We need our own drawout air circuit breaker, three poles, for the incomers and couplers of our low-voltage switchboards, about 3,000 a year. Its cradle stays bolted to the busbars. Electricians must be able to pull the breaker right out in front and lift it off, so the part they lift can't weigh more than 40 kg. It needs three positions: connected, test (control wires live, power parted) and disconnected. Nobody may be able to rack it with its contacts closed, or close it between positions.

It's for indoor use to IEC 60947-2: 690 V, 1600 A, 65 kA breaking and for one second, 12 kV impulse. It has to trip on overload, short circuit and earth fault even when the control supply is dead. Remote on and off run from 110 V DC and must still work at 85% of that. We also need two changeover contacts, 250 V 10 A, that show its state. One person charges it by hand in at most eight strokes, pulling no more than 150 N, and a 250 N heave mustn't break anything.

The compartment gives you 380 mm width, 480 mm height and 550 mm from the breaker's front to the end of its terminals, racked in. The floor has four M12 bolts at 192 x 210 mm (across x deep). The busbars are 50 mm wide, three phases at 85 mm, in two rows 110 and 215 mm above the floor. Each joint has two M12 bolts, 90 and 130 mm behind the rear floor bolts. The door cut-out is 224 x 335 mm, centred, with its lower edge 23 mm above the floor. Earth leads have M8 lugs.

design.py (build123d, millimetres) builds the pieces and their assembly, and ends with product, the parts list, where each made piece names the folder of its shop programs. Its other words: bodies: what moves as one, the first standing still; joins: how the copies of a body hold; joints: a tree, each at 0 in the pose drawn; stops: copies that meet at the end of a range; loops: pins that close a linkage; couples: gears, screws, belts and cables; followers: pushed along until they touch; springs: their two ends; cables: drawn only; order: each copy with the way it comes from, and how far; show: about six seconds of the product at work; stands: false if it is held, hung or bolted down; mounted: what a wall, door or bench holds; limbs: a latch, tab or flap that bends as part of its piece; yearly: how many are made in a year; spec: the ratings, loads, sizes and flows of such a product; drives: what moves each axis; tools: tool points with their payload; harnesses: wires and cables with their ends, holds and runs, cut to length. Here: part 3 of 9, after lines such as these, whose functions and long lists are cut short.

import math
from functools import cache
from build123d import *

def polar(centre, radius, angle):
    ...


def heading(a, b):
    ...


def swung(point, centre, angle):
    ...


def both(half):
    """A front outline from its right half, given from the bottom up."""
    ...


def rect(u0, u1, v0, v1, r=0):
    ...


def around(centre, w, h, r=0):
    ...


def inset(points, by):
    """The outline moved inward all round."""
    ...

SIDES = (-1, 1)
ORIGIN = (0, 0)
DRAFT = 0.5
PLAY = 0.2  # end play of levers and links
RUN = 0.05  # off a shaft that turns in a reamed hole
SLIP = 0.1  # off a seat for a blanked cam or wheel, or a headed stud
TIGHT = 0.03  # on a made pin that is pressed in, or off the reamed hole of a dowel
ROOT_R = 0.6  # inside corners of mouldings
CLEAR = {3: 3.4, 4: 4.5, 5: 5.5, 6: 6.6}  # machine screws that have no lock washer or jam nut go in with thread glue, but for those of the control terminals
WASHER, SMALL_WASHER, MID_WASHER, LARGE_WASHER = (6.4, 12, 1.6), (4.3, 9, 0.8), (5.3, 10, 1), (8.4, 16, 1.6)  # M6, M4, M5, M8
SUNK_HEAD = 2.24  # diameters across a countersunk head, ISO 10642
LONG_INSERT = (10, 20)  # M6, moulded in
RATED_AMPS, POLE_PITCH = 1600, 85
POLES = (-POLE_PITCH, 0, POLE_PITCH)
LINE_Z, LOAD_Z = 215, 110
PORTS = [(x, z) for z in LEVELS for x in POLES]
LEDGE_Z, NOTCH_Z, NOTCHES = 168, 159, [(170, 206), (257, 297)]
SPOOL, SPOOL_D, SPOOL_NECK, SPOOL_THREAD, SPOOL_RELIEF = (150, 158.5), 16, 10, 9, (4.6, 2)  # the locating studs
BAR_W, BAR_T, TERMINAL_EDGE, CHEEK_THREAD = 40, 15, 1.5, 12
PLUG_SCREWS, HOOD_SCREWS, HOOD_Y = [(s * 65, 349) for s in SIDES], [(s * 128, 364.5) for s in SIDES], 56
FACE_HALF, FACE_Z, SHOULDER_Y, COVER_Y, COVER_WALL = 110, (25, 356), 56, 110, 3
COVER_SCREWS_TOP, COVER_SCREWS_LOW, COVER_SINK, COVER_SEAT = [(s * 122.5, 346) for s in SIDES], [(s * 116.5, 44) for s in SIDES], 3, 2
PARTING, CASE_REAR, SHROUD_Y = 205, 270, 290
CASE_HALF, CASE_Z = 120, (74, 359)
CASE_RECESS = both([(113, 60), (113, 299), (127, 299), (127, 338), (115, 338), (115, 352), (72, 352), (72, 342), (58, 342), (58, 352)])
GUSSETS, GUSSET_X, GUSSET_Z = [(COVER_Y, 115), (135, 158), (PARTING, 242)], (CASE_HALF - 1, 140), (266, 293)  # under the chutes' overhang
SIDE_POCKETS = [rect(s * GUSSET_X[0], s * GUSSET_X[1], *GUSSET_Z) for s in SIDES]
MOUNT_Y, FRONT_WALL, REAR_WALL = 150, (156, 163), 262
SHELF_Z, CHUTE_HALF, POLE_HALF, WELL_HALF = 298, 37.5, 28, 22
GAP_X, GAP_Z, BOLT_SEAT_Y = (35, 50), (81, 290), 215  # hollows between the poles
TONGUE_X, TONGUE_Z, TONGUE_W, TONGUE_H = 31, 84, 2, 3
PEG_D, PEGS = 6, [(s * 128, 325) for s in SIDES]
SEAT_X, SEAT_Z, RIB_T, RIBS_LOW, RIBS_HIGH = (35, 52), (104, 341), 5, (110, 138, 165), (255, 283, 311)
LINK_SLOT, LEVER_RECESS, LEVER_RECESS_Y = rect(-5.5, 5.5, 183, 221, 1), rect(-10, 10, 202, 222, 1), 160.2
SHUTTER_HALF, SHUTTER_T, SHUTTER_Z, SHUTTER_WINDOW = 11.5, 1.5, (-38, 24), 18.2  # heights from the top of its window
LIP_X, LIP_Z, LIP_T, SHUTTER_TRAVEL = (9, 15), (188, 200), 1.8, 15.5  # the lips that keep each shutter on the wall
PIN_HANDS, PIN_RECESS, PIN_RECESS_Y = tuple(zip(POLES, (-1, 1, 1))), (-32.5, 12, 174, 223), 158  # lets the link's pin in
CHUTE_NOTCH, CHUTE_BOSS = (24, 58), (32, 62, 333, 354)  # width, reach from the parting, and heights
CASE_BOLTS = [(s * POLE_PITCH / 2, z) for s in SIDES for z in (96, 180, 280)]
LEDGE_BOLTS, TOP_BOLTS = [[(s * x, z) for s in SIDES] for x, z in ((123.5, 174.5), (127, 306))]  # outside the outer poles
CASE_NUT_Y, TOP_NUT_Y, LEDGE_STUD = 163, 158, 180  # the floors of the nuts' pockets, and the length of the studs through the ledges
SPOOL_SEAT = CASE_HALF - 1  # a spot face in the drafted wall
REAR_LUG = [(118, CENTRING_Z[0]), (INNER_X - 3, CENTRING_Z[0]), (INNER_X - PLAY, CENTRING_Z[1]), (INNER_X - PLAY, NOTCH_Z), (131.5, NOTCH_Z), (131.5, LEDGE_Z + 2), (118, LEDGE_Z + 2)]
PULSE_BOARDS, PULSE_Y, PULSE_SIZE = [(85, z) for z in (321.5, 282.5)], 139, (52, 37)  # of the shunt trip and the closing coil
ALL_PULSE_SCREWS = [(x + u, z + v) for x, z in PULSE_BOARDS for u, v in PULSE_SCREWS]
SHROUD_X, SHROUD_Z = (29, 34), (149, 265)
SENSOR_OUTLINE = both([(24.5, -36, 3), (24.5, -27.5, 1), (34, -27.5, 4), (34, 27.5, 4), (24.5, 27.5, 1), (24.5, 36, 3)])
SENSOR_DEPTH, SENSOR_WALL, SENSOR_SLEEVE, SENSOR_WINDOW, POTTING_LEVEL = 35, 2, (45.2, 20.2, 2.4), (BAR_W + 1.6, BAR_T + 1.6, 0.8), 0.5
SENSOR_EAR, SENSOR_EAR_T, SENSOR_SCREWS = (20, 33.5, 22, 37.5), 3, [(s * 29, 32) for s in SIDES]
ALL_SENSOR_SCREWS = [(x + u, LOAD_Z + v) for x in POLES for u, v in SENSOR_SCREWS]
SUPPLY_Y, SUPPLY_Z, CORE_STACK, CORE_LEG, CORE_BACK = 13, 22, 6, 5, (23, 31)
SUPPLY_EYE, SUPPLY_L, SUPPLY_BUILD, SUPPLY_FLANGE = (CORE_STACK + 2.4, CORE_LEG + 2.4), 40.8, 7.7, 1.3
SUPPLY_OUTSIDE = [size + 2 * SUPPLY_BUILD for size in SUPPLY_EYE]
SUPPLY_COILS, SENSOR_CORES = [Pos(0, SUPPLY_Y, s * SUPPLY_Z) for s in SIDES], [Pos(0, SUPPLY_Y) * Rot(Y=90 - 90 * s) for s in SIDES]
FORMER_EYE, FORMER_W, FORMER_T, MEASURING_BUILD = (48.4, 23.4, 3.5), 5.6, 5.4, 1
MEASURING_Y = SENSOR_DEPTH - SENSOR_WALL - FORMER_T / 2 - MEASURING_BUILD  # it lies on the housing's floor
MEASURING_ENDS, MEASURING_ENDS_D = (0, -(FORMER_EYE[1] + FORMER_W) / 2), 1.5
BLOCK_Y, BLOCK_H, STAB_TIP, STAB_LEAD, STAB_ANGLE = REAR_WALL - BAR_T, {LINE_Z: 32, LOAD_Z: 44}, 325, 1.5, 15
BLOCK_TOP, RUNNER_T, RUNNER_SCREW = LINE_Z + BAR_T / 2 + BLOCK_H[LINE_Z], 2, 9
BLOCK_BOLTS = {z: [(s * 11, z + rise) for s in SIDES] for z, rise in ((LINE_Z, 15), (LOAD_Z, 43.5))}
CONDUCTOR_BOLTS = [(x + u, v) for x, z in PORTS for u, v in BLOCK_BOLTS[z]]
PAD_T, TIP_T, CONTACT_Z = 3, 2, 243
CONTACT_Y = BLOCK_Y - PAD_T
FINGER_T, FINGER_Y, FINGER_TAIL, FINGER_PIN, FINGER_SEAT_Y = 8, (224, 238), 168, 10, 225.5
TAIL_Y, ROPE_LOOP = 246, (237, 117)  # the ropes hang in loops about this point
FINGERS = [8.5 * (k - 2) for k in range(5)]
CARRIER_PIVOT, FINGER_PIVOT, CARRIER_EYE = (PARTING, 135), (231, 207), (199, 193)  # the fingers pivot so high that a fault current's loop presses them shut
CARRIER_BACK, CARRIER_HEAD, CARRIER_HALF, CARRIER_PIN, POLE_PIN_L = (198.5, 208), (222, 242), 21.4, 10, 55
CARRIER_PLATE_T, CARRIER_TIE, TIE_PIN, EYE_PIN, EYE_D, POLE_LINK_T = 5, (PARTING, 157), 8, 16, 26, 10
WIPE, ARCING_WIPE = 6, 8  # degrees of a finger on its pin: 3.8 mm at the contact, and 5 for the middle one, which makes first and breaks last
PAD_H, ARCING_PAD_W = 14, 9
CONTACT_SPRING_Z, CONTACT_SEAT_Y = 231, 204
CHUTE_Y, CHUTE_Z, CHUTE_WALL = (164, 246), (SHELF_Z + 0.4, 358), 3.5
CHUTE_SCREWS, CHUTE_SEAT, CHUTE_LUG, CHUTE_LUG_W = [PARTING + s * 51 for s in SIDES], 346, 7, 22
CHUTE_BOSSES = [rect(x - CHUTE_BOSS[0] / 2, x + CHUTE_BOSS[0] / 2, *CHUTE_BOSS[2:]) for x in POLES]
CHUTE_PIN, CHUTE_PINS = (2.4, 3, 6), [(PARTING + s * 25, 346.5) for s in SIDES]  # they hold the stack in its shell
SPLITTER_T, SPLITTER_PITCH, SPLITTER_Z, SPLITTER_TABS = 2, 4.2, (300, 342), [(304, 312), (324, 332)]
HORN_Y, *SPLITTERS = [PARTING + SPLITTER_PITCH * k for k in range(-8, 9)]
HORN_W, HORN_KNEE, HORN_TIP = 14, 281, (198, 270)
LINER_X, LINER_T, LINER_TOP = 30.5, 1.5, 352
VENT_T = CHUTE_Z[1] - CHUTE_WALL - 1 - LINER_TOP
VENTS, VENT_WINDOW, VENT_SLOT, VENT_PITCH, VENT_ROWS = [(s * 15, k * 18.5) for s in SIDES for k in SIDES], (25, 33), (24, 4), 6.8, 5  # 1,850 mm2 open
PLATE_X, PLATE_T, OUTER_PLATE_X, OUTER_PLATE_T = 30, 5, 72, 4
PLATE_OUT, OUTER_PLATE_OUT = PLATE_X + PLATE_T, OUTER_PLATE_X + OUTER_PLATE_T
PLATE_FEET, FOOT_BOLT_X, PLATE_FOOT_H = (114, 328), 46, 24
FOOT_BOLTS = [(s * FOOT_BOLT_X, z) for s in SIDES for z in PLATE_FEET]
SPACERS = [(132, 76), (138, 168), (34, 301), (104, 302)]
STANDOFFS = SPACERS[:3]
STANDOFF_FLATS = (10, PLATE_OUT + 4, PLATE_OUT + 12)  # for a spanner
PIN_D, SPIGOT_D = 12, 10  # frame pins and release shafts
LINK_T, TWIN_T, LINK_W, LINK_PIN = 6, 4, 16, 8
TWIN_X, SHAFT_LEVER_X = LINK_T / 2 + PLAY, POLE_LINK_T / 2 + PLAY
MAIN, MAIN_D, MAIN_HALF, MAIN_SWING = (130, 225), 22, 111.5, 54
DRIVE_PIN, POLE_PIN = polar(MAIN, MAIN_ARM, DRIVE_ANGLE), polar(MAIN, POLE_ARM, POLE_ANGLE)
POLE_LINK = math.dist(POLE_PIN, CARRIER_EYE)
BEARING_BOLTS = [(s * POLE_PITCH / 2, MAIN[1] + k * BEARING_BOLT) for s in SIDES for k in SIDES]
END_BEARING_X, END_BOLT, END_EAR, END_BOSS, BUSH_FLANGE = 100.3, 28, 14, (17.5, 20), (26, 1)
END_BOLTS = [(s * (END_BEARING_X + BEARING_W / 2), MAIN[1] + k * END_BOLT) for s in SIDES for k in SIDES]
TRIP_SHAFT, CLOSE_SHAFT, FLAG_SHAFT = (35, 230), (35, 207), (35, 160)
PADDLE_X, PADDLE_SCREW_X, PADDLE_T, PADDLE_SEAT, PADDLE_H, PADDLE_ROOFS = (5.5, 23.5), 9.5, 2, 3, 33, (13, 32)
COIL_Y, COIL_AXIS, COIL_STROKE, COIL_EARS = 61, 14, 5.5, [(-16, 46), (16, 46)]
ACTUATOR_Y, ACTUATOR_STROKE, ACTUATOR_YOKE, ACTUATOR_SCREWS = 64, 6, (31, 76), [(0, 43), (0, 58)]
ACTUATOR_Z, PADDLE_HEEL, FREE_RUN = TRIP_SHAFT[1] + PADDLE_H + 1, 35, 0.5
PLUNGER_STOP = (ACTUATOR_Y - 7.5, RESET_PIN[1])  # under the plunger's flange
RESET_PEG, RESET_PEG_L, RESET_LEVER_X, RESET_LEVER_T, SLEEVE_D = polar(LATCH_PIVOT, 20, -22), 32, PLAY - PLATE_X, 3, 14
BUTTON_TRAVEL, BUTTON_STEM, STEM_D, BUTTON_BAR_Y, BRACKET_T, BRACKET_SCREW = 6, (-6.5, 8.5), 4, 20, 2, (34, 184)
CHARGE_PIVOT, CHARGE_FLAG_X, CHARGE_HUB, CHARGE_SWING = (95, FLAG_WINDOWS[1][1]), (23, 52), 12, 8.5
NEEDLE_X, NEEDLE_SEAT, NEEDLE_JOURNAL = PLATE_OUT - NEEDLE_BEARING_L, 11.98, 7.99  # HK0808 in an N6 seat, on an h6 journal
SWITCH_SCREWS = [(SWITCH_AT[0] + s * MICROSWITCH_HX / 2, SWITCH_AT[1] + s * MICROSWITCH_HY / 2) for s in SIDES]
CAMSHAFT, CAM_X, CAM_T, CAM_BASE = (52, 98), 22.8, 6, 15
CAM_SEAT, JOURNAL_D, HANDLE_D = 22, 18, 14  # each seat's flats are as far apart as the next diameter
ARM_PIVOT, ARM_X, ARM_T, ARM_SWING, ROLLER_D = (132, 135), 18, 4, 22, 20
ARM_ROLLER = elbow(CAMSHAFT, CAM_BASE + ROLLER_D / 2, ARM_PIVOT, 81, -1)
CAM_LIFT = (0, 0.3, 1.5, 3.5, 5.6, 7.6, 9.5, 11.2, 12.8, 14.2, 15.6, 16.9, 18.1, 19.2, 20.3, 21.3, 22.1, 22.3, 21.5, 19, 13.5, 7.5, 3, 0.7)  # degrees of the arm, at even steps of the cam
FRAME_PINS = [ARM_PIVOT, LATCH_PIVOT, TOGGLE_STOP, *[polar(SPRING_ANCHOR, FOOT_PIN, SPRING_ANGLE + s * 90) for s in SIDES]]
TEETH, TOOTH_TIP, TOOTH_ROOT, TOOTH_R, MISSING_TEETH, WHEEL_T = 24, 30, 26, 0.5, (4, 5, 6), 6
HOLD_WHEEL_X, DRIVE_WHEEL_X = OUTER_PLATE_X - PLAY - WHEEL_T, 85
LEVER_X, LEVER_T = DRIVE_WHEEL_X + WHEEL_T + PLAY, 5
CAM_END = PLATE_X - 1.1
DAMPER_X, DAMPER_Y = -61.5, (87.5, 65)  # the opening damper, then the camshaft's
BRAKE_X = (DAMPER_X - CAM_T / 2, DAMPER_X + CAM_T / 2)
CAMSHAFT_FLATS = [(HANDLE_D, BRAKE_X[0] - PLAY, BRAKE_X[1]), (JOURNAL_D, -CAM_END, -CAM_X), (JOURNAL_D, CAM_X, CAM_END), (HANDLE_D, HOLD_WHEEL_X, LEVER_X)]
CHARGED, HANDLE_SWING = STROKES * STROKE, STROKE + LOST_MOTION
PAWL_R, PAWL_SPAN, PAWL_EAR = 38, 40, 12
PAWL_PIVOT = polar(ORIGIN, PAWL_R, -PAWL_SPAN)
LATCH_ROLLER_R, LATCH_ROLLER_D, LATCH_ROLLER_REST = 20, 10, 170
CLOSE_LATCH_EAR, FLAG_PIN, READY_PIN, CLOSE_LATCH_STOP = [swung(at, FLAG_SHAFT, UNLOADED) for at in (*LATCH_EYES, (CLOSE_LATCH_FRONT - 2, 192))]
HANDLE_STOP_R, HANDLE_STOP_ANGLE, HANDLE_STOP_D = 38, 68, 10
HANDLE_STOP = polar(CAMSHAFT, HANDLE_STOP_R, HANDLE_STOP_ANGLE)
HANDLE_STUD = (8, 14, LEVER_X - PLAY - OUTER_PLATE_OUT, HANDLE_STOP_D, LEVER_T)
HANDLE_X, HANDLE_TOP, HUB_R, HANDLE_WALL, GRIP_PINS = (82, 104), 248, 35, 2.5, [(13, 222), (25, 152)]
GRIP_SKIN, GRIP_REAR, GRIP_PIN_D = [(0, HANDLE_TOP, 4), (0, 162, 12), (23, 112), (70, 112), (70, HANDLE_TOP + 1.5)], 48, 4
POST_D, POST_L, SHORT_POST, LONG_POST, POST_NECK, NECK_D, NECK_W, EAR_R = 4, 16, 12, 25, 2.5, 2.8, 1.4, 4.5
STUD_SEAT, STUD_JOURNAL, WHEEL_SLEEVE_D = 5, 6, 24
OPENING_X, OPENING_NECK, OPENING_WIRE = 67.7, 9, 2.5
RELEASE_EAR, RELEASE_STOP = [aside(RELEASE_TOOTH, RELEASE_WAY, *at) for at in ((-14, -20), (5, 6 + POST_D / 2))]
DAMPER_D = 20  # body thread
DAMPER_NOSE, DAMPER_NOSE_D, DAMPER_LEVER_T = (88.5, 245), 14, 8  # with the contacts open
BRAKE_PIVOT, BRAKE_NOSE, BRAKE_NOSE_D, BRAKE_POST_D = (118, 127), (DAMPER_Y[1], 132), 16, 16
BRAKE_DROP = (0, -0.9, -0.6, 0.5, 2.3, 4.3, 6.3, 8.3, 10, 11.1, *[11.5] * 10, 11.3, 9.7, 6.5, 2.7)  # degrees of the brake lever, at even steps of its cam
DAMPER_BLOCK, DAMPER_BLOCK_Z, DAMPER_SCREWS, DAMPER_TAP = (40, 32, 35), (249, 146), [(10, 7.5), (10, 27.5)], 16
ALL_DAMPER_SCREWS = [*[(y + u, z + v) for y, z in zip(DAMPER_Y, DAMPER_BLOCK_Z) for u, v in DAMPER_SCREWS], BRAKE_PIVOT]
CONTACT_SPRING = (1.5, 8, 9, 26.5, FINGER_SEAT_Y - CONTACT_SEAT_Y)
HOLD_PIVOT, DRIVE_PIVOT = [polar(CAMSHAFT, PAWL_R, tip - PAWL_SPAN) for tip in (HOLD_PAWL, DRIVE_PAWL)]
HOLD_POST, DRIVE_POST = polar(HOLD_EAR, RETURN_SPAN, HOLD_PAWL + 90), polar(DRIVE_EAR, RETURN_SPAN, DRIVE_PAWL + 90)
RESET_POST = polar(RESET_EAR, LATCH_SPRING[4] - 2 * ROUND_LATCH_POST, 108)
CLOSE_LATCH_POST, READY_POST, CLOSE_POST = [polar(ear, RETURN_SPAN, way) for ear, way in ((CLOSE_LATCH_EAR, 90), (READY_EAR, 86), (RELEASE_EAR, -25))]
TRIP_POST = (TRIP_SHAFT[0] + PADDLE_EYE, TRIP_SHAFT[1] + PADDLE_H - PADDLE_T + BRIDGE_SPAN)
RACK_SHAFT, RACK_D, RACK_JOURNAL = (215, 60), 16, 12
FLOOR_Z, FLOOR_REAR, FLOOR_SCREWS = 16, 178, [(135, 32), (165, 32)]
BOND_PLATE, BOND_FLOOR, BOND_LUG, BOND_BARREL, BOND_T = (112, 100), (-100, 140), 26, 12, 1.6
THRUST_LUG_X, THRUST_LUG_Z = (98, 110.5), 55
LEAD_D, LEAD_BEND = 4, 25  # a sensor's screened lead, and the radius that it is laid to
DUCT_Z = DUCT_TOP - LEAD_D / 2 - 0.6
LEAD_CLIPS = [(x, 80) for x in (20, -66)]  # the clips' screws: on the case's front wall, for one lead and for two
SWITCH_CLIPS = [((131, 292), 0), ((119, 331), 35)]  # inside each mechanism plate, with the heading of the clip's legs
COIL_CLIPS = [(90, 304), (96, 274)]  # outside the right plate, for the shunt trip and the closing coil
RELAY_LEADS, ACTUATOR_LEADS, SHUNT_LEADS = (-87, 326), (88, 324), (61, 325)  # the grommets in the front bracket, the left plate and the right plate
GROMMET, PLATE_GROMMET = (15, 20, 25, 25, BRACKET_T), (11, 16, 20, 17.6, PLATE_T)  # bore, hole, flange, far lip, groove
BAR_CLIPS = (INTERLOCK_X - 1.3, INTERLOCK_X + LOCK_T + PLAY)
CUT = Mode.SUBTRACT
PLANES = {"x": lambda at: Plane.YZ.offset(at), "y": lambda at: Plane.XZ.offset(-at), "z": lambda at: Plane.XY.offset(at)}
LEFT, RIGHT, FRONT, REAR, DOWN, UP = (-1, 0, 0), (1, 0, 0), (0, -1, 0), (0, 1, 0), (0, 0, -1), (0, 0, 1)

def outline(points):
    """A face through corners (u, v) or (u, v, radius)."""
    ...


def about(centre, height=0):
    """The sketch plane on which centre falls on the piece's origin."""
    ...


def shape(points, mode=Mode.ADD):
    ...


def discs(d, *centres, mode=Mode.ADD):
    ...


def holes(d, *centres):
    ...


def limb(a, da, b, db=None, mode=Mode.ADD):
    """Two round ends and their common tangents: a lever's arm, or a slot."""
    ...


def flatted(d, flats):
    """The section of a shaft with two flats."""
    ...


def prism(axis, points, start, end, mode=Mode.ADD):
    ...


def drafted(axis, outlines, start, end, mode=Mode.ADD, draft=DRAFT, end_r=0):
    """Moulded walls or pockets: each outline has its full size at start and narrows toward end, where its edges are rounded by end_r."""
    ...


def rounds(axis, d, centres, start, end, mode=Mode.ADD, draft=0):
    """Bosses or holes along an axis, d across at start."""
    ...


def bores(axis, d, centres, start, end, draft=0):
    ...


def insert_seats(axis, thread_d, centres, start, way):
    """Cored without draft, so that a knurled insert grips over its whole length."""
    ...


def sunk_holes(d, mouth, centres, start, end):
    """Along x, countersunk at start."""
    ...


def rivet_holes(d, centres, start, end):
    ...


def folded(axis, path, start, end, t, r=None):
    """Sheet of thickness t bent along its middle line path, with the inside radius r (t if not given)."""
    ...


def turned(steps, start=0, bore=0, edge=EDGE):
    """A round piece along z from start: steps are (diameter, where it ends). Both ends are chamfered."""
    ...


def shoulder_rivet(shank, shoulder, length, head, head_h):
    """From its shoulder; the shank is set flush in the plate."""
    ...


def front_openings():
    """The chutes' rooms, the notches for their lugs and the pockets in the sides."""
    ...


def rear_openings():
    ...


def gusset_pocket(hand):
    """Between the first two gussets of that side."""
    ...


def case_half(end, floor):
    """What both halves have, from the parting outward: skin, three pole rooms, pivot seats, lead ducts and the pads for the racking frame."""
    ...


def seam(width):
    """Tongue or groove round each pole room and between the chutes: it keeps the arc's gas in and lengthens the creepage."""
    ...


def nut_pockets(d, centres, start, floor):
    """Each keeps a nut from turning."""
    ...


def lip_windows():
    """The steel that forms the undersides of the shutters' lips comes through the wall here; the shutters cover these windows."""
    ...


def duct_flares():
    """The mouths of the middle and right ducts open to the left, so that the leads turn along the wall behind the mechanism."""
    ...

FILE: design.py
def make_front_case():
    outer, inner = FRONT_WALL
    webs = [GAP_Z[0] - 6, *[z for _, z in CASE_BOLTS[:3]], SHELF_Z + 2]
    with BuildPart() as case:
        case_half(COVER_Y, inner)
        drafted("y", [CASE_RECESS], COVER_Y, outer, CUT)
        drafted("y", [rect(s * SEAT_X[0], s * SEAT_X[1], *SEAT_Z) for s in SIDES], outer, MOUNT_Y, draft=1)  # seats of mechanism and bearings
        drafted("y", [around((x + math.copysign(1, x), z), 22, PLATE_FOOT_H) for x, z in FOOT_BOLTS], outer, MOUNT_Y, draft=1)
        drafted("y", [around(at, *END_BOSS, 3) for at in END_BOLTS], outer, MAIN[0])
        drafted("y", [around((s * POLE_PITCH, z), 62, RIB_T) for s in SIDES for z in RIBS_LOW], outer, MOUNT_Y + 0.5, draft=1)
        drafted("y", [around((0, z), width, RIB_T) for z, width in zip(RIBS_HIGH, (232, 232, 260))], outer, MOUNT_Y + 0.5, draft=1)
        drafted("y", [rect(s * GAP_X[0], s * GAP_X[1], z0 + 6.5, z1 - 6.5, 3) for s in SIDES for z0, z1 in zip(webs, webs[1:])], PARTING, inner, CUT)
        drafted("y", [rect(s * 118, s * 132, NOTCH_Z, LEDGE_Z + 2) for s in SIDES], PARTING, NOTCHES[0][0] + 0.3)  # lugs in the rails' notches
        drafted("y", [rect(x + hand * PIN_RECESS[0], x + hand * PIN_RECESS[1], *PIN_RECESS[2:], 2) for x, hand in PIN_HANDS], outer, PIN_RECESS_Y, CUT, 1)
        for opening, floor in ((LEVER_RECESS, LEVER_RECESS_Y), (LINK_SLOT, inner)):
            drafted("y", [[(x + u, *rest) for u, *rest in opening] for x in POLES], outer, floor, CUT, 1)
        drafted("y", [rect(x + s * LIP_X[0], x + s * LIP_X[1], *LIP_Z) for x in POLES for s in SIDES], inner, inner + SHUTTER_T + 2 * PLAY + LIP_T, draft=1)
        drafted("y", CHUTE_BOSSES, outer, PARTING - CHUTE_BOSS[1])
        add([front_openings(), lip_windows(), duct_flares(), *map(gusset_pocket, SIDES)], mode=CUT)
        drafted("y", seam(TONGUE_W), PARTING, PARTING + TONGUE_H, draft=2)
        rounds("y", PEG_D, PEGS, PARTING, PARTING + 6, draft=2)
        insert_seats("z", 5, [(x, CHUTE_SCREWS[0]) for x in POLES], CHUTE_SEAT + 0.02, -1)
        insert_seats("y", 5, COVER_SCREWS_TOP + PLUG_SCREWS, COVER_Y, 1)
        bores("y", 6, COVER_SCREWS_TOP + PLUG_SCREWS, COVER_Y, COVER_Y + 36, DRAFT)
        insert_seats("y", 6, FOOT_BOLTS, MOUNT_Y, 1)
        bores("y", LONG_INSERT[0], END_BOLTS, MAIN[0], MAIN[0] + LONG_INSERT[1])
        nut_pockets(6, CASE_BOLTS, MOUNT_Y, CASE_NUT_Y)
        nut_pockets(5, TOP_BOLTS, COVER_Y, TOP_NUT_Y)
        bores("y", CLEAR[6], CASE_BOLTS, CASE_NUT_Y, PARTING, -DRAFT)
        bores("y", CLEAR[6], BEARING_BOLTS, inner, MOUNT_Y, -DRAFT)
        bores("y", CLEAR[5], TOP_BOLTS, TOP_NUT_Y, PARTING, -DRAFT)
        for mouth in (COVER_Y, PARTING):
            bores("y", CLEAR[6], LEDGE_BOLTS, inner, mouth, -DRAFT)
        bores("y", 2.9, LEAD_CLIPS, outer, outer + 9, DRAFT)
        drafted("y", [around((s * (SPOOL_SEAT - 9), SPOOL[1]), 12, 20, 2) for s in SIDES], outer, SPOOL[0] - 9, draft=1)
        for s in SIDES:
            bores("x", SPOOL_D + 1, [SPOOL], s * SPOOL_SEAT, s * CASE_HALF)
            insert_seats("x", 6, [SPOOL], s * SPOOL_SEAT, -s)
        rounds("y", 7, ALL_PULSE_SCREWS, outer, PULSE_Y, draft=1)
        bores("y", 2.5, ALL_PULSE_SCREWS, PULSE_Y, PULSE_Y + 10, DRAFT)
    return case.part


def thrust_lugs(seats=CUT):
    """Behind the racking shaft, next to the holding hooks: they take a fault's push past the side plates' screws. With Mode.INTERSECT, the shaft's seats in them."""
    (y, z), top, r = RACK_SHAFT, CASE_Z[0] + 2, (RACK_D + PLAY) / 2
    with BuildPart() as lugs:
        drafted("y", [rect(s * THRUST_LUG_X[0], s * THRUST_LUG_X[1], THRUST_LUG_Z, top) for s in SIDES], PARTING, REAR_WALL)
        prism("x", [(y + 16, THRUST_LUG_Z), (REAR_WALL, THRUST_LUG_Z), (REAR_WALL, top)], -CASE_HALF, CASE_HALF, CUT)
        prism("x", [(PARTING, FLOOR_Z), (y + r, FLOOR_Z), (y + r, z + r, r), (PARTING, z + r + PLAY)], -CASE_HALF, CASE_HALF, seats)
    return lugs.part


def make_rear_case():
    with BuildPart() as case:
        case_half(CASE_REAR, REAR_WALL)
        prism("x", [(253, 360), (257, 341), (CASE_REAR, 323), (CASE_REAR, 360)], -140, 140, CUT)
        drafted("y", CHUTE_BOSSES, BLOCK_Y, PARTING + CHUTE_BOSS[1])
        add(rear_openings(), mode=CUT)
        insert_seats("z", 5, [(x, CHUTE_SCREWS[1]) for x in POLES], CHUTE_SEAT + 0.02, -1)
        drafted("y", SIDE_POCKETS, CASE_REAR, GUSSETS[2][1], CUT)
        drafted("y", [rect(s * GAP_X[0], s * GAP_X[1], *GAP_Z, 4) for s in SIDES], CASE_REAR, BOLT_SEAT_Y, CUT)
        drafted("y", [rect(x - 37, x + 37, 306, 332, 3) for x in POLES], CASE_REAR, BLOCK_Y + 7, CUT)
        drafted("y", [[(s * x, z) for x, z in REAR_LUG] for s in SIDES], NOTCHES[1][0] + 0.3, CASE_REAR)
        drafted("y", [rect(x + s * SHROUD_X[0], x + s * SHROUD_X[1], *SHROUD_Z) for x in POLES for s in SIDES], CASE_REAR, SHROUD_Y, draft=1)  # shrouds of the line stabs
        bores("y", WASHER[1] + 0.6, LEDGE_BOLTS, CASE_REAR, SHROUD_Y, -1)
        drafted("y", [around(port, BAR_W + 0.6, BAR_T + 0.6) for port in PORTS], REAR_WALL, CASE_REAR, CUT)
        drafted("y", seam(TONGUE_W + 2 * PLAY), PARTING, PARTING + TONGUE_H + 0.5, CUT, 2)
        bores("y", PEG_D + PLAY, PEGS, PARTING, PARTING + 7, 2)
        bores("y", CLEAR[6] + 0.2, CONDUCTOR_BOLTS, REAR_WALL, CASE_REAR, DRAFT)
        bores("y", CLEAR[6] + 0.2, CASE_BOLTS + BEARING_BOLTS, BOLT_SEAT_Y, PARTING, DRAFT)
        bores("y", CLEAR[5], TOP_BOLTS, CASE_REAR, PARTING, -DRAFT)
        bores("y", CLEAR[6], LEDGE_BOLTS, CASE_REAR, PARTING, -DRAFT)
        add(thrust_lugs())
        insert_seats("y", 4, ALL_SENSOR_SCREWS, CASE_REAR, -1)
    return case.part


@cache
def make_stab():
    """Its end has a lead-in that spreads the cluster's fingers."""
    length, half, taper = STAB_TIP - BLOCK_Y, BAR_T / 2, STAB_LEAD / math.tan(math.radians(STAB_ANGLE))
    with BuildPart() as stab:
        with BuildSketch(Plane.YZ):
            shape([(0, -half), (length - taper, -half), (length, STAB_LEAD - half), (length, half - STAB_LEAD), (length - taper, half), (0, half)])
        extrude(amount=BAR_W / 2, both=True)
    return stab.part


def bolted_block(level):
    """Stands on the stab of that level, and is bolted to the case's rear wall."""
    prism("z", rect(-BAR_W / 2, BAR_W / 2, 0, BAR_T), 0, BLOCK_H[level])
    bores("y", 6, [(u, z - level - BAR_T / 2) for u, z in BLOCK_BOLTS[level]], 0, BAR_T)


@cache
def make_conductor_block():
    with BuildPart() as block:
        bolted_block(LOAD_Z)
    return block.part


@cache
def make_contact_block():
    with BuildPart() as block:
        bolted_block(LINE_Z)
        bores("z", 4, [(0, RUNNER_SCREW)], BLOCK_H[LINE_Z], BLOCK_H[LINE_Z] - 11)
    return block.part


@cache
def contact_pad(w, h, t):
    with BuildPart() as pad:
        Box(w, h, t, align=(Align.CENTER, Align.CENTER, Align.MIN))
    return pad.part


def make_fixed_contact():
    return contact_pad((BAR_W - ARCING_PAD_W) / 2, PAD_H, PAD_T)


def make_arcing_pad():
    return contact_pad(ARCING_PAD_W - PLAY, PAD_H, PAD_T)

@cache
def make_arc_runner():
    with BuildPart() as runner:
        folded("x", [(14.5, 1), (-1, 1), (-1, 42)], -15, 15, RUNNER_T)
        bores("z", CLEAR[4], [(0, RUNNER_SCREW)], 0, RUNNER_T)
    return runner.part


@cache
def make_contact_finger():
    """The horn over its tip draws the arc off; the notch in its back seats the spring."""
    (back, face), nose = FINGER_Y, CONTACT_Y - TIP_T
    with BuildPart() as finger:
        with BuildSketch(about(FINGER_PIVOT)):
            shape([(back, FINGER_TAIL), (TAIL_Y, FINGER_TAIL), (TAIL_Y, FINGER_TAIL + 6, 3), (face, FINGER_TAIL + 16, 6), (face, CONTACT_Z - 12, 3), (nose, CONTACT_Z - 6), (nose, CONTACT_Z + 6),
                   (face - 1, 261, 2.5), (face - 7, 261, 2.5), (back, CONTACT_Z, 8)])
            shape(around((back, CONTACT_SPRING_Z), 2 * (FINGER_SEAT_Y - back), CONTACT_SPRING[1] + 1), CUT)
            discs(24, FINGER_PIVOT)
            holes(FINGER_PIN + 0.1, FINGER_PIVOT)
        extrude(amount=FINGER_T)
    return finger.part


def make_contact_tip():
    return contact_pad(FINGER_T, 10, TIP_T)


def make_arcing_tip():
    return contact_pad(FINGER_T, 11, TIP_T)


@cache
def carrier_moulding():
    """Insulates the fingers from their pivot and seats their springs; the ledge under the pin stops the fingers when the contacts part, the middle one last."""
    (back, room), (neck, top), (pivot_y, pivot_z), hub, channel = CARRIER_BACK, CARRIER_HEAD, CARRIER_PIVOT, 18, 7.4
    ledge, step = [swung((FINGER_Y[0], FINGER_TAIL + 2), FINGER_PIVOT, -wipe) for wipe in (WIPE, ARCING_WIPE)]
    plan = both([(CARRIER_HALF, pivot_z - hub), (CARRIER_HALF, neck), (CARRIER_HALF + 3, neck), (CARRIER_HALF + 3, top, 2)])
    with BuildPart() as carrier:
        for s in SIDES:
            drafted("y", [plan], pivot_y, pivot_y + s * EYE_D)
        with BuildSketch(Plane.YZ):
            limb(CARRIER_PIVOT, hub, CARRIER_EYE, EYE_D)
            limb(CARRIER_EYE, EYE_D, ((back + room) / 2, neck), room - back)
            shape(rect(back, room, pivot_z, top + 1))
        extrude(amount=POLE_HALF, both=True, mode=Mode.INTERSECT)
        drafted("y", [rect(-channel, channel, pivot_z + 12, top, 2)], CARRIER_EYE[0] - EYE_D / 2 - 1, back, CUT)
        drafted("y", [around((0, CARRIER_EYE[1]), POLE_LINK_T + 1.2, EYE_D + 2, 0.5)], back, pivot_y + hub / 2, CUT)
        drafted("y", [rect(s * (FINGER_T / 2 + 2 * PLAY), s * (CARRIER_HALF - 2 * PLAY), ledge[1], ledge[1] + 7) for s in SIDES], room, ledge[0])
        drafted("y", [rect(-FINGER_T, FINGER_T, step[1], step[1] + 6)], room, step[0])
        bores("y", CONTACT_SPRING[1] + 0.3, [(x, CONTACT_SPRING_Z) for x in FINGERS], room, CONTACT_SEAT_Y, 1)
        drafted("y", [around((0, CONTACT_SPRING_Z), FINGERS[-1] - FINGERS[0], 5)], room, CONTACT_SEAT_Y, CUT, 1)
    return carrier.part


@cache
def make_contact_carrier():
    """The long pins lie captive between the walls of the pole."""
    with BuildPart() as carrier:
        add(carrier_moulding())
        for d, at in ((CARRIER_PIN - TIGHT, CARRIER_PIVOT), (TIE_PIN + TIGHT, CARRIER_TIE), (EYE_PIN + TIGHT, CARRIER_EYE)):
            bores("x", d, [at], -POLE_HALF, POLE_HALF)
    return carrier.part


@cache
def make_carrier_plate():
    """One on each side takes a fault's force straight from the finger pin (9 kN) to the link's (13.6 kN). Austenitic, so that it carries no flux."""
    eyes = [(CARRIER_TIE, 17), (FINGER_PIVOT, 22), (CARRIER_EYE, 28)]
    with BuildPart() as plate:
        with BuildSketch(about(CARRIER_EYE)):
            shape([at for at, _ in eyes])
            for a, b in zip(eyes, [*eyes[1:], eyes[0]]):
                limb(*a, *b)
            for d, (at, _) in zip((TIE_PIN, FINGER_PIN, EYE_PIN), eyes):
                holes(d - TIGHT, at)
        extrude(amount=CARRIER_PLATE_T)
    return plate.part


def plain_link(length, t, hole):
    with BuildPart() as link:
        with BuildSketch():
            limb(ORIGIN, LINK_W, (length, 0))
            holes(hole, ORIGIN, (length, 0))
        extrude(amount=t)
    return link.part


@cache
def make_pole_link():
    eye = (POLE_LINK, 0)
    with BuildPart() as link:
        with BuildSketch() as blank:
            limb(ORIGIN, LINK_W, eye)
            discs(EYE_D, eye)
            fillet(blank.vertices().sort_by_distance((POLE_LINK - EYE_D / 2, 0))[:2], 4)
            holes(LINK_PIN + SLIP, ORIGIN)
            holes(EYE_PIN + TIGHT, eye)
        extrude(amount=POLE_LINK_T)
    return link.part


@cache
def make_link_shutter():
    """Rides on the pole link and covers its slot from inside, so that the arc's pressure holds it on the wall."""
    with BuildPart() as shutter:
        with BuildSketch():
            shape(rect(-SHUTTER_HALF, SHUTTER_HALF, *SHUTTER_Z, 3))
            shape(around((0, -SHUTTER_WINDOW / 2), POLE_LINK_T + 2 * PLAY, SHUTTER_WINDOW + 4 * PLAY, 1), CUT)
        extrude(amount=SHUTTER_T)
    return shutter.part


@cache
def chute_moulding():
    """Screwed down by a lug at each end; its roof is open over the vent plate but for a cross."""
    (y0, y1), (z0, z1), half, lug = CHUTE_Y, CHUTE_Z, CHUTE_HALF - 0.7, CHUTE_LUG_W / 2
    with BuildPart() as shell:
        drafted("z", [rect(-half, half, y0, y1, 2)], z0, z1)
        for s, wall, screw in zip(SIDES, CHUTE_Y, CHUTE_SCREWS):
            drafted("z", [rect(-lug, lug, screw + 6 * s, wall - 2 * s, 2)], CHUTE_SEAT, CHUTE_SEAT + CHUTE_LUG)
            prism("x", [(wall, z0), (wall - 2 * s, z0), (wall - 2 * s, CHUTE_SEAT), (wall + 0.5 * s, CHUTE_SEAT)], -lug, lug)
        drafted("z", [rect(-LINER_X - LINER_T - 0.6, LINER_X + LINER_T + 0.6, y0 + CHUTE_WALL, y1 - CHUTE_WALL)], z0, LINER_TOP + VENT_T, CUT)
        drafted("z", [around((x, PARTING + y), *VENT_WINDOW, 2) for x, y in VENTS], z1, LINER_TOP, CUT, 1)
        bores("z", CLEAR[5], [(0, y) for y in CHUTE_SCREWS], CHUTE_SEAT, z1, -1)
    return shell.part


@cache
def make_chute_shell():
    with BuildPart() as shell:
        add(chute_moulding())
        bores("x", CHUTE_PIN[1], CHUTE_PINS, -CHUTE_HALF, CHUTE_HALF)
    return shell.part


def stack_edge():
    """The right edge of a plate of the stack, with its tabs for the liner."""
    tabs = [p for z0, z1 in SPLITTER_TABS for p in ((LINER_X, z0 - TIGHT), (LINER_X + LINER_T, z0 - TIGHT), (LINER_X + LINER_T, z1 + TIGHT), (LINER_X, z1 + TIGHT))]
    return [(LINER_X, SPLITTER_Z[0]), *tabs, (LINER_X, SPLITTER_Z[1], 2)]


@cache
def make_arc_horn():
    """Takes the arc over from the open fingers and leads it to the front of the stack, so that all the plates split it."""
    with BuildPart() as horn:
        prism("y", both(stack_edge()), HORN_Y - SPLITTER_T / 2, HORN_Y + SPLITTER_T / 2)
        folded("x", [(HORN_Y, SPLITTER_Z[0]), (HORN_Y, HORN_KNEE), HORN_TIP], -HORN_W / 2, HORN_W / 2, SPLITTER_T)
    return horn.part


@cache
def make_splitter_plate():
    with BuildPart() as plate:
        with BuildSketch(about((0, SHELF_Z))):
            shape(both([(2, 308, 1.5), (2, 296), (21, 272), (21, 266, 1), (26.5, 266, 1), (26.5, SPLITTER_Z[0], 1), *stack_edge()]))
        extrude(amount=SPLITTER_T / 2, both=True)
    return plate.part


@cache
def make_chute_liner():
    with BuildPart() as liner:
        with BuildSketch(about((PARTING, SHELF_Z))):
            shape(rect(CHUTE_Y[0] + CHUTE_WALL + 0.6, CHUTE_Y[1] - CHUTE_WALL - 0.6, CHUTE_Z[0], LINER_TOP, 1))
            holes(CHUTE_PIN[1] + SLIP, *CHUTE_PINS)
            for y in (HORN_Y, *SPLITTERS):
                for z0, z1 in SPLITTER_TABS:
                    with Locations((y, (z0 + z1) / 2)):
                        SlotCenterToCenter(z1 - z0 - 0.5, SPLITTER_T, 90, mode=CUT)  # the tab's corners bite into its ends
        extrude(amount=LINER_T)
    return liner.part


@cache
def make_vent_plate():
    with BuildPart() as vent:
        with BuildSketch():
            RectangleRounded(2 * (LINER_X + LINER_T), CHUTE_Y[1] - CHUTE_Y[0] - 2 * CHUTE_WALL - 1.2, 1)
            with Locations(*VENTS), GridLocations(0, VENT_PITCH, 1, VENT_ROWS):
                SlotOverall(*VENT_SLOT, mode=CUT)
        extrude(amount=VENT_T)
    return vent.part


@cache
def sensor_room():
    """The housing's inside, round the sleeve for the stab."""
    floor = SENSOR_DEPTH - SENSOR_WALL
    with BuildPart() as room:
        drafted("y", [inset(SENSOR_OUTLINE, SENSOR_WALL)], 0, floor)
        drafted("y", [around(ORIGIN, *SENSOR_SLEEVE)], floor, 0, CUT)
        fillet(room.edges().group_by(Axis.Y)[-1], ROOT_R)
    return room.part


@cache
def make_sensor_housing():
    """A cup whose potted mouth lies on the rear case."""
    x0, x1, z0, z1 = SENSOR_EAR
    with BuildPart() as housing:
        drafted("y", [SENSOR_OUTLINE], 0, SENSOR_DEPTH, end_r=SENSOR_WALL)
        drafted("y", [rect(s * x0, s * x1, z0, z1, 3) for s in SIDES], 0, SENSOR_EAR_T)
        add(sensor_room(), mode=CUT)
        drafted("y", [around(ORIGIN, *SENSOR_WINDOW)], SENSOR_DEPTH, 0, CUT)  # CT window on a bar 40 x 15
        bores("y", CLEAR[4], SENSOR_SCREWS, 0, SENSOR_EAR_T)
    return housing.part


@cache
def make_sensor_core():
    """One of two U stacks, whose legs meet inside the supply coils."""
    (inner, outer), low, high = CORE_BACK, SUPPLY_Z - CORE_LEG / 2, SUPPLY_Z + CORE_LEG / 2
    with BuildPart() as core:
        with BuildSketch(Plane.XZ):
            shape([(0, -high), (outer, -high, 3), (outer, high, 3), (0, high), (0, low), (inner, low, 0.5), (inner, -low, 0.5), (0, -low)])
        extrude(amount=CORE_STACK / 2, both=True)
    return core.part


@cache
def make_supply_bobbin():
    end = SUPPLY_L / 2 + SUPPLY_FLANGE
    flanges = [around((s * (end - SUPPLY_FLANGE / 2), 0), SUPPLY_FLANGE, SUPPLY_OUTSIDE[1]) for s in SIDES]
    with BuildPart() as bobbin:
        for s in SIDES:
            drafted("y", [around(ORIGIN, SUPPLY_L + SUPPLY_FLANGE, SUPPLY_EYE[1])], 0, s * SUPPLY_EYE[0] / 2)
            drafted("y", flanges, 0, s * SUPPLY_OUTSIDE[0] / 2)
        for s in SIDES:
            drafted("x", [around(ORIGIN, CORE_STACK + SLIP, CORE_LEG + SLIP)], 0, s * end, CUT, -DRAFT)
    return bobbin.part


@cache
def make_supply_winding():
    with BuildPart() as winding:
        with BuildSketch(Plane.YZ):
            RectangleRounded(*SUPPLY_OUTSIDE, SUPPLY_BUILD)
            Rectangle(*SUPPLY_EYE, mode=CUT)
        extrude(amount=SUPPLY_L / 2, both=True)
    return winding.part


def measuring_ring(build, mode=Mode.ADD):
    """The measuring coil's former, thicker by build all round."""
    eye = around(ORIGIN, *FORMER_EYE)
    extrude(Plane.XZ * (outline(inset(eye, -FORMER_W - build)) - outline(inset(eye, build))), amount=FORMER_T / 2 + build, both=True, mode=mode)


@cache
def make_measuring_former():
    with BuildPart() as former:
        measuring_ring(0)
    return former.part


@cache
def make_measuring_winding():
    """Air-cored, so that it stays linear up to the full fault current."""
    with BuildPart() as winding:
        measuring_ring(MEASURING_BUILD)
        measuring_ring(0, CUT)
        bores("y", MEASURING_ENDS_D, [MEASURING_ENDS], 0, -FORMER_T)  # where its two ends leave it
    return winding.part


@cache
def make_sensor_potting():
    with BuildPart() as coil:
        add(make_supply_winding())
        Box(SUPPLY_L, *SUPPLY_EYE)
        with GridLocations(SUPPLY_L + SUPPLY_FLANGE, 0, 2, 1):
            Box(SUPPLY_FLANGE, *[size + PLAY for size in SUPPLY_OUTSIDE])  # with the gate's stub
    with BuildPart() as ring:
        measuring_ring(MEASURING_BUILD)
    with BuildPart() as potting:
        add(sensor_room())
        split(bisect_by=PLANES["y"](POTTING_LEVEL), keep=Keep.BOTTOM)
        for piece, places in ((coil.part, SUPPLY_COILS), (make_sensor_core(), SENSOR_CORES), (ring.part, [Pos(0, MEASURING_Y)])):
            with Locations(*places):
                add(piece, mode=CUT)
        bores("y", LEAD_D, [(0, DUCT_Z - LOAD_Z)], 0, SUPPLY_Y)  # the sensor's lead
        bores("y", MEASURING_ENDS_D, [MEASURING_ENDS], SUPPLY_Y, MEASURING_Y)
    return potting.part


# ---------------------------------------------------------------- mechanism


def side_plate(hand, front, own_holes, sunk=()):
    """A mechanism plate with two feet folded outward; hand 1 is the right one. Its notch centres it on the main shaft. Its own holes are listed by diameter."""
    root = MOUNT_Y - 2 * PLATE_T
    (low0, low1), (high0, high1) = [(z - PLATE_FOOT_H / 2, z + PLATE_FOOT_H / 2) for z in PLATE_FEET]
    notch = (MAIN_D + PLAY) / 2
    with BuildPart() as plate:
        with BuildSketch(Plane.YZ):
            shape([(front, 72, 10), (70, 32, 10), (105, 32, 6), (108, 62, 5), (root, 62, 4), (root, 150, 3), (148, 156, 3), (148, 180, 3), (root, 186, 3),
                   (root, MAIN[1] - notch, 2), (MAIN[0] - notch, MAIN[1] - notch, notch), (MAIN[0] - notch, MAIN[1] + notch, notch), (root, MAIN[1] + notch, 2),
                   (root, high1), (front, high1, 6)])
            holes(JOURNAL_D + 2, CAMSHAFT)
            holes(SPIGOT_D, *FRAME_PINS, FLAG_SHAFT)
            holes(NEEDLE_SEAT, TRIP_SHAFT)
            holes(CLEAR[6], *SPACERS)
            holes(4, *[at for at, _ in SWITCH_CLIPS])
            holes(3, *SWITCH_SCREWS)
            holes(22, (96, 128))  # shows the closing spring
            holes(12, DRIVE_PIN)  # lets that pin in
            for d, centres in own_holes.items():
                holes(d, *centres)
        extrude(amount=hand * PLATE_T)
        for z0, z1 in ((low0, low1), (high0, high1)):
            folded("z", [(hand * PLATE_T / 2, root - 1), (hand * PLATE_T / 2, MOUNT_Y - PLATE_T / 2), (hand * 28, MOUNT_Y - PLATE_T / 2)], z0, z1, PLATE_T)
        bores("y", CLEAR[6], [(hand * (FOOT_BOLT_X - PLATE_X), z) for z in PLATE_FEET], MOUNT_Y - PLATE_T, MOUNT_Y)
        if sunk:
            sunk_holes(CLEAR[6], 6 * SUNK_HEAD, sunk, 0, hand * PLATE_T)
    return plate.part


def make_left_plate():
    actuator = [(ACTUATOR_Y + u, ACTUATOR_Z + v) for u, v in ACTUATOR_SCREWS]
    return side_plate(-1, BUTTON_BAR_Y + 2 * BRACKET_T, {4: [TRIP_POST, RESET_POST, PLUNGER_STOP, BRACKET_SCREW], CLEAR[3]: actuator, 6: [BOND_PLATE], PLATE_GROMMET[1]: [ACTUATOR_LEADS]}, ALL_DAMPER_SCREWS)


def make_right_plate():
    """Its front edge backs the buttons' bar."""
    ears = [(COIL_Y + u, z + PADDLE_H + v) for _, z in (TRIP_SHAFT, CLOSE_SHAFT) for u, v in COIL_EARS]
    return side_plate(1, BUTTON_BAR_Y + BRACKET_T, {4: [CLOSE_POST, READY_POST, *COIL_CLIPS, *ears], POST_D - TIGHT: [RELEASE_STOP], STUD_SEAT: [CHARGE_PIVOT], NEEDLE_SEAT: [CLOSE_SHAFT],
                                                    PLATE_GROMMET[1]: [SHUNT_LEADS]})


def make_outer_plate():
    with BuildPart() as plate:
        with BuildSketch(Plane.YZ):
            shape([(10, 66, 20), (142, 66, 6), (148, 178, 8), (110, 178, 10), (92, 202, 8), (62, 202, 10), (48, 219, 6), (10, 219, 6)])
            holes(WHEEL_SLEEVE_D, CAMSHAFT)
            holes(NEEDLE_SEAT, CLOSE_SHAFT)
            holes(CLEAR[6], *STANDOFFS[:2])
            holes(6, FLAG_SHAFT)
            holes(STUD_SEAT, HOLD_PIVOT)
            holes(POST_D, HOLD_POST, CLOSE_LATCH_POST)
            holes(POST_D - TIGHT, CLOSE_LATCH_STOP)
        extrude(amount=OUTER_PLATE_T)
        rivet_holes(HANDLE_STUD[0], [HANDLE_STOP], 0, OUTER_PLATE_T)
    return plate.part


def make_handle_stop():
    """Its nose ends the handle's stroke both ways."""
    return shoulder_rivet(*HANDLE_STUD)


@cache
def make_spacer():
    with BuildPart() as spacer:
        turned([(PIN_D, PLATE_X)], -PLATE_X)
        for s in SIDES:
            bores("z", 6, [ORIGIN], s * PLATE_X, s * (PLATE_X - 16))
    return spacer.part


def grooves(d, root, width, *starts):
    """Steps of a shaft up to the last of its clip grooves."""
    return [step for x in starts for step in ((d, x), (root, x + width))]


@cache
def make_standoff():
    """Carries the outer plate, guides the interlock bar between two clips, or anchors the opening spring in its neck, beside a relief for the first coil."""
    with BuildPart() as standoff:
        turned([(6, PLATE_OUT), *grooves(PIN_D, 9, 1.15, *BAR_CLIPS), *grooves(PIN_D, OPENING_NECK, 4, OPENING_X - 7.5), *grooves(PIN_D, OPENING_NECK, 2.8, OPENING_X - 1.4),
                (PIN_D, OUTER_PLATE_X)], PLATE_X - 10)
        bores("z", 6, [ORIGIN], OUTER_PLATE_X, OUTER_PLATE_X - 12)
        for s in SIDES:
            prism("z", rect(-8, 8, s * STANDOFF_FLATS[0] / 2, s * 8), *STANDOFF_FLATS[1:], CUT)
    return standoff.part


@cache
def make_frame_pin():
    with BuildPart() as pin:
        turned([(SPIGOT_D - RUN, -PLATE_X), (PIN_D - RUN, PLATE_X), (SPIGOT_D - RUN, PLATE_OUT)], -PLATE_OUT)
    return pin.part


@cache
def make_latch_sleeve():
    with BuildPart() as sleeve:
        turned([(SLEEVE_D, PLATE_X - TWIN_X)], bore=PIN_D)
    return sleeve.part


def make_camshaft():
    start, end = BRAKE_X[0] - PLAY, LEVER_X + LEVER_T + PLAY
    with BuildPart() as shaft:
        turned([*grooves(HANDLE_D - RUN, 12, 1.35, start - 1.35), (HANDLE_D - RUN, BRAKE_X[0]), (JOURNAL_D - SLIP, BRAKE_X[1]),
                (JOURNAL_D - RUN, -CAM_END), (CAM_SEAT - SLIP, -CAM_X), (CAM_SEAT, CAM_X), (CAM_SEAT - SLIP, CAM_END), (JOURNAL_D - RUN, HOLD_WHEEL_X), (JOURNAL_D - SLIP, LEVER_X - PLAY),
                *grooves(HANDLE_D - RUN, 12, 1.35, end), (HANDLE_D - RUN, end + 4)], start - 4)
        for s in SIDES:
            for flats, x0, x1 in CAMSHAFT_FLATS:
                prism("z", rect(-12, 12, s * flats / 2, s * 12), x0, x1, CUT)
    return shaft.part


def plate_cam(nose, d, pivot, swings, seat, flats):
    """Swings a round nose about its pivot by so many degrees at even steps of the camshaft."""
    path = [swung(swung(nose, pivot, swing), CAMSHAFT, -360 * k / len(swings)) for k, swing in enumerate(swings)]
    ways = [heading(a, b) for a, b in zip([path[-1], *path], [*path[1:], path[0]])]
    flank = [polar(at, d / 2, way - 90) for at, way in zip(path, ways)]
    with BuildPart() as cam:
        with BuildSketch(about(CAMSHAFT)):
            with BuildLine():
                Spline(*flank, flank[0], tangents=[polar(ORIGIN, 1, way) for way in (*ways, ways[0])])
            make_face()
            with Locations(CAMSHAFT):
                add(flatted(seat, flats + SLIP), mode=CUT)
        extrude(amount=CAM_T, dir=UP)
    return cam.part


@cache
def make_charging_cam():
    """It lifts the roller 31 mm against an even torque, and falls a little so that the spring holds it on the closing latch. The roller then runs down the steep flank."""
    return plate_cam(ARM_ROLLER, ROLLER_D, ARM_PIVOT, CAM_LIFT, CAM_SEAT, JOURNAL_D)


def make_brake_cam():
    """Over the last 60 degrees of a closing its lobe drives a damper, which takes what the poles leave, 17 J at most: the camshaft stops with the spring discharged."""
    return plate_cam(BRAKE_NOSE, BRAKE_NOSE_D, BRAKE_PIVOT, BRAKE_DROP, JOURNAL_D, HANDLE_D)


def make_brake_lever():
    """Lies between the brake cam and its damper, and keeps the side load off the rod."""
    with BuildPart() as lever:
        with BuildSketch(about(BRAKE_PIVOT)) as blank:
            limb(BRAKE_PIVOT, 20, BRAKE_NOSE, 9)
            discs(BRAKE_NOSE_D, BRAKE_NOSE)
            fillet(blank.vertices().sort_by_distance(polar(BRAKE_NOSE, BRAKE_NOSE_D / 2, 0))[:2], 2)
            holes(SPIGOT_D, BRAKE_PIVOT)
        extrude(amount=CAM_T)
    return lever.part


def make_brake_post():
    shoulder = -PLATE_OUT - BRAKE_X[1]
    with BuildPart() as post:
        turned([(BRAKE_POST_D, shoulder), *grooves(SPIGOT_D - RUN, 8, 1.1, shoulder + CAM_T + PLAY), (SPIGOT_D - RUN, shoulder + CAM_T + 4)])
        bores("z", 6, [ORIGIN], 0, DAMPER_TAP)
    return post.part


@cache
def make_damper_block():
    """Holds a damper beside the left plate."""
    (long, wide, high), face = DAMPER_BLOCK, -PLATE_OUT - DAMPER_X
    with BuildPart() as block:
        prism("z", rect(face - long, face, -wide / 2, wide / 2), 0, high)
        bores("z", DAMPER_D, [ORIGIN], 0, high)
        bores("x", 6, DAMPER_SCREWS, face, face - DAMPER_TAP)
    return block.part


def make_damper_lever():
    """Its nose drives the opening damper over the last 15 degrees, so that the contacts do not rebound; its shoulder then rests under the damper's block."""
    (y, z), shoulder = DAMPER_NOSE, DAMPER_BLOCK_Z[0]
    with BuildPart() as lever:
        with BuildSketch(about(MAIN)):
            discs(MAIN_D + 8, MAIN)
            discs(DAMPER_NOSE_D, DAMPER_NOSE)
            shape([(y, shoulder), (y + 19, shoulder, 6), polar(MAIN, 14, 70), polar(MAIN, 14, 235), (y - 3, z - 5)])
            holes(MAIN_D, MAIN)
        extrude(amount=DAMPER_LEVER_T)
    return lever.part


@cache
def make_ratchet_wheel():
    """Three teeth are missing, so that the handle swings free once the spring is charged."""
    step = 360 / TEETH
    with BuildPart() as wheel:
        with BuildSketch():
            shape([(*polar(ORIGIN, r, k * step), TOOTH_R) for k in range(TEETH) for r in ((TOOTH_ROOT,) if k in MISSING_TEETH else (TOOTH_ROOT, TOOTH_TIP))])
            add(flatted(JOURNAL_D, HANDLE_D + SLIP), mode=CUT)
            holes(STUD_SEAT, polar(ORIGIN, LATCH_ROLLER_R, LATCH_ROLLER_REST - CHARGED))
        extrude(amount=WHEEL_T)
    return wheel.part


def make_wheel_sleeve():
    with BuildPart() as sleeve:
        turned([(WHEEL_SLEEVE_D - RUN, DRIVE_WHEEL_X - HOLD_WHEEL_X - WHEEL_T)], bore=JOURNAL_D, edge=0)
    return sleeve.part


@cache
def make_pawl():
    ear = polar(PAWL_PIVOT, PAWL_EAR, 0)
    with BuildPart() as pawl:
        with BuildSketch(about(PAWL_PIVOT)) as blank:
            shape([(TOOTH_ROOT + 0.1, 0, TOOTH_R), (29.6, -8), (25.5, -21), (35, -23), (36, -10, 6), (32.5, 0)])
            discs(13, PAWL_PIVOT)
            limb(PAWL_PIVOT, 6.5, ear, 2 * EAR_R)
            fillet(blank.vertices().sort_by_distance(polar(PAWL_PIVOT, 6, 0))[:2], TOOTH_R)
            holes(STUD_JOURNAL, PAWL_PIVOT)
            holes(POST_D, ear)
        extrude(amount=WHEEL_T)
    return pawl.part


@cache
def make_pivot_stud():
    """Carries a pawl, the latch roller or the position pointer."""
    with BuildPart() as stud:
        turned([(STUD_SEAT + TIGHT, 0), (STUD_JOURNAL - RUN, WHEEL_T + 2 * PLAY), (9, WHEEL_T + 2 * PLAY + 1.2)], -4)
    return stud.part


def make_latch_roller():
    with BuildPart() as roller:
        turned([(LATCH_ROLLER_D, WHEEL_T)], bore=STUD_JOURNAL)
    return roller.part


def make_handle_lever():
    with BuildPart() as lever:
        with BuildSketch(about(CAMSHAFT)):
            discs(96, CAMSHAFT)
            shape([(0, 40), (51, 40), (51, 98), (36, 120), (36, 150), (0, 150)], CUT)
            discs(50, CAMSHAFT)
            shape([(32, 108), (52, 140), (22, 172, 20), (19, 238, 4), (5, 238, 4), (5, 165, 20)])
            with BuildLine(mode=Mode.PRIVATE):
                stroke = CenterArc(CAMSHAFT, HANDLE_STOP_R, HANDLE_STOP_ANGLE - HANDLE_SWING + 0.15, HANDLE_SWING - 0.3)
            SlotArc(stroke, HANDLE_STOP_D + PLAY, mode=CUT)
            holes(HANDLE_D, CAMSHAFT)
            holes(STUD_SEAT, DRIVE_PIVOT)
            holes(4, DRIVE_POST, *GRIP_PINS)
        extrude(amount=LEVER_T)
    return lever.part

def grip_hollow():
    """The room for the lever and the ratchet, and all that lies behind the grip's edge."""
    (x0, x1), wall = HANDLE_X, HANDLE_WALL
    with BuildPart() as hollow:
        prism("x", inset(GRIP_SKIN, wall), x0, x1)
        rounds("x", 2 * (HUB_R - wall), [CAMSHAFT], x0, x1)
        drafted("y", [rect(x0 + wall - 0.3, x1 - wall + 0.3, 50, 260)], 60, 0, Mode.INTERSECT)
        fillet([edge for k in (0, -1) for edge in hollow.faces().sort_by(Axis.X)[k].edges() if edge.center().Y < 59], 1)
        for y, z in GRIP_PINS:  # ribs that hold the lever
            drafted("y", [rect(a, b, z + s * 3.5, z + s * 5.5) for a, b in ((x0, LEVER_X), (LEVER_X + LEVER_T, x1)) for s in SIDES], 0, y + 6, CUT)
        prism("x", [(10, 260), (24, 232, 30), (28, 176, 30), (GRIP_REAR, 140, 20), (GRIP_REAR, 50), (60, 50), (60, 260)], x0 - 1, x1 + 1)
        rounds("x", 34, [CAMSHAFT], x0 - 1, LEVER_X)
    return hollow.part
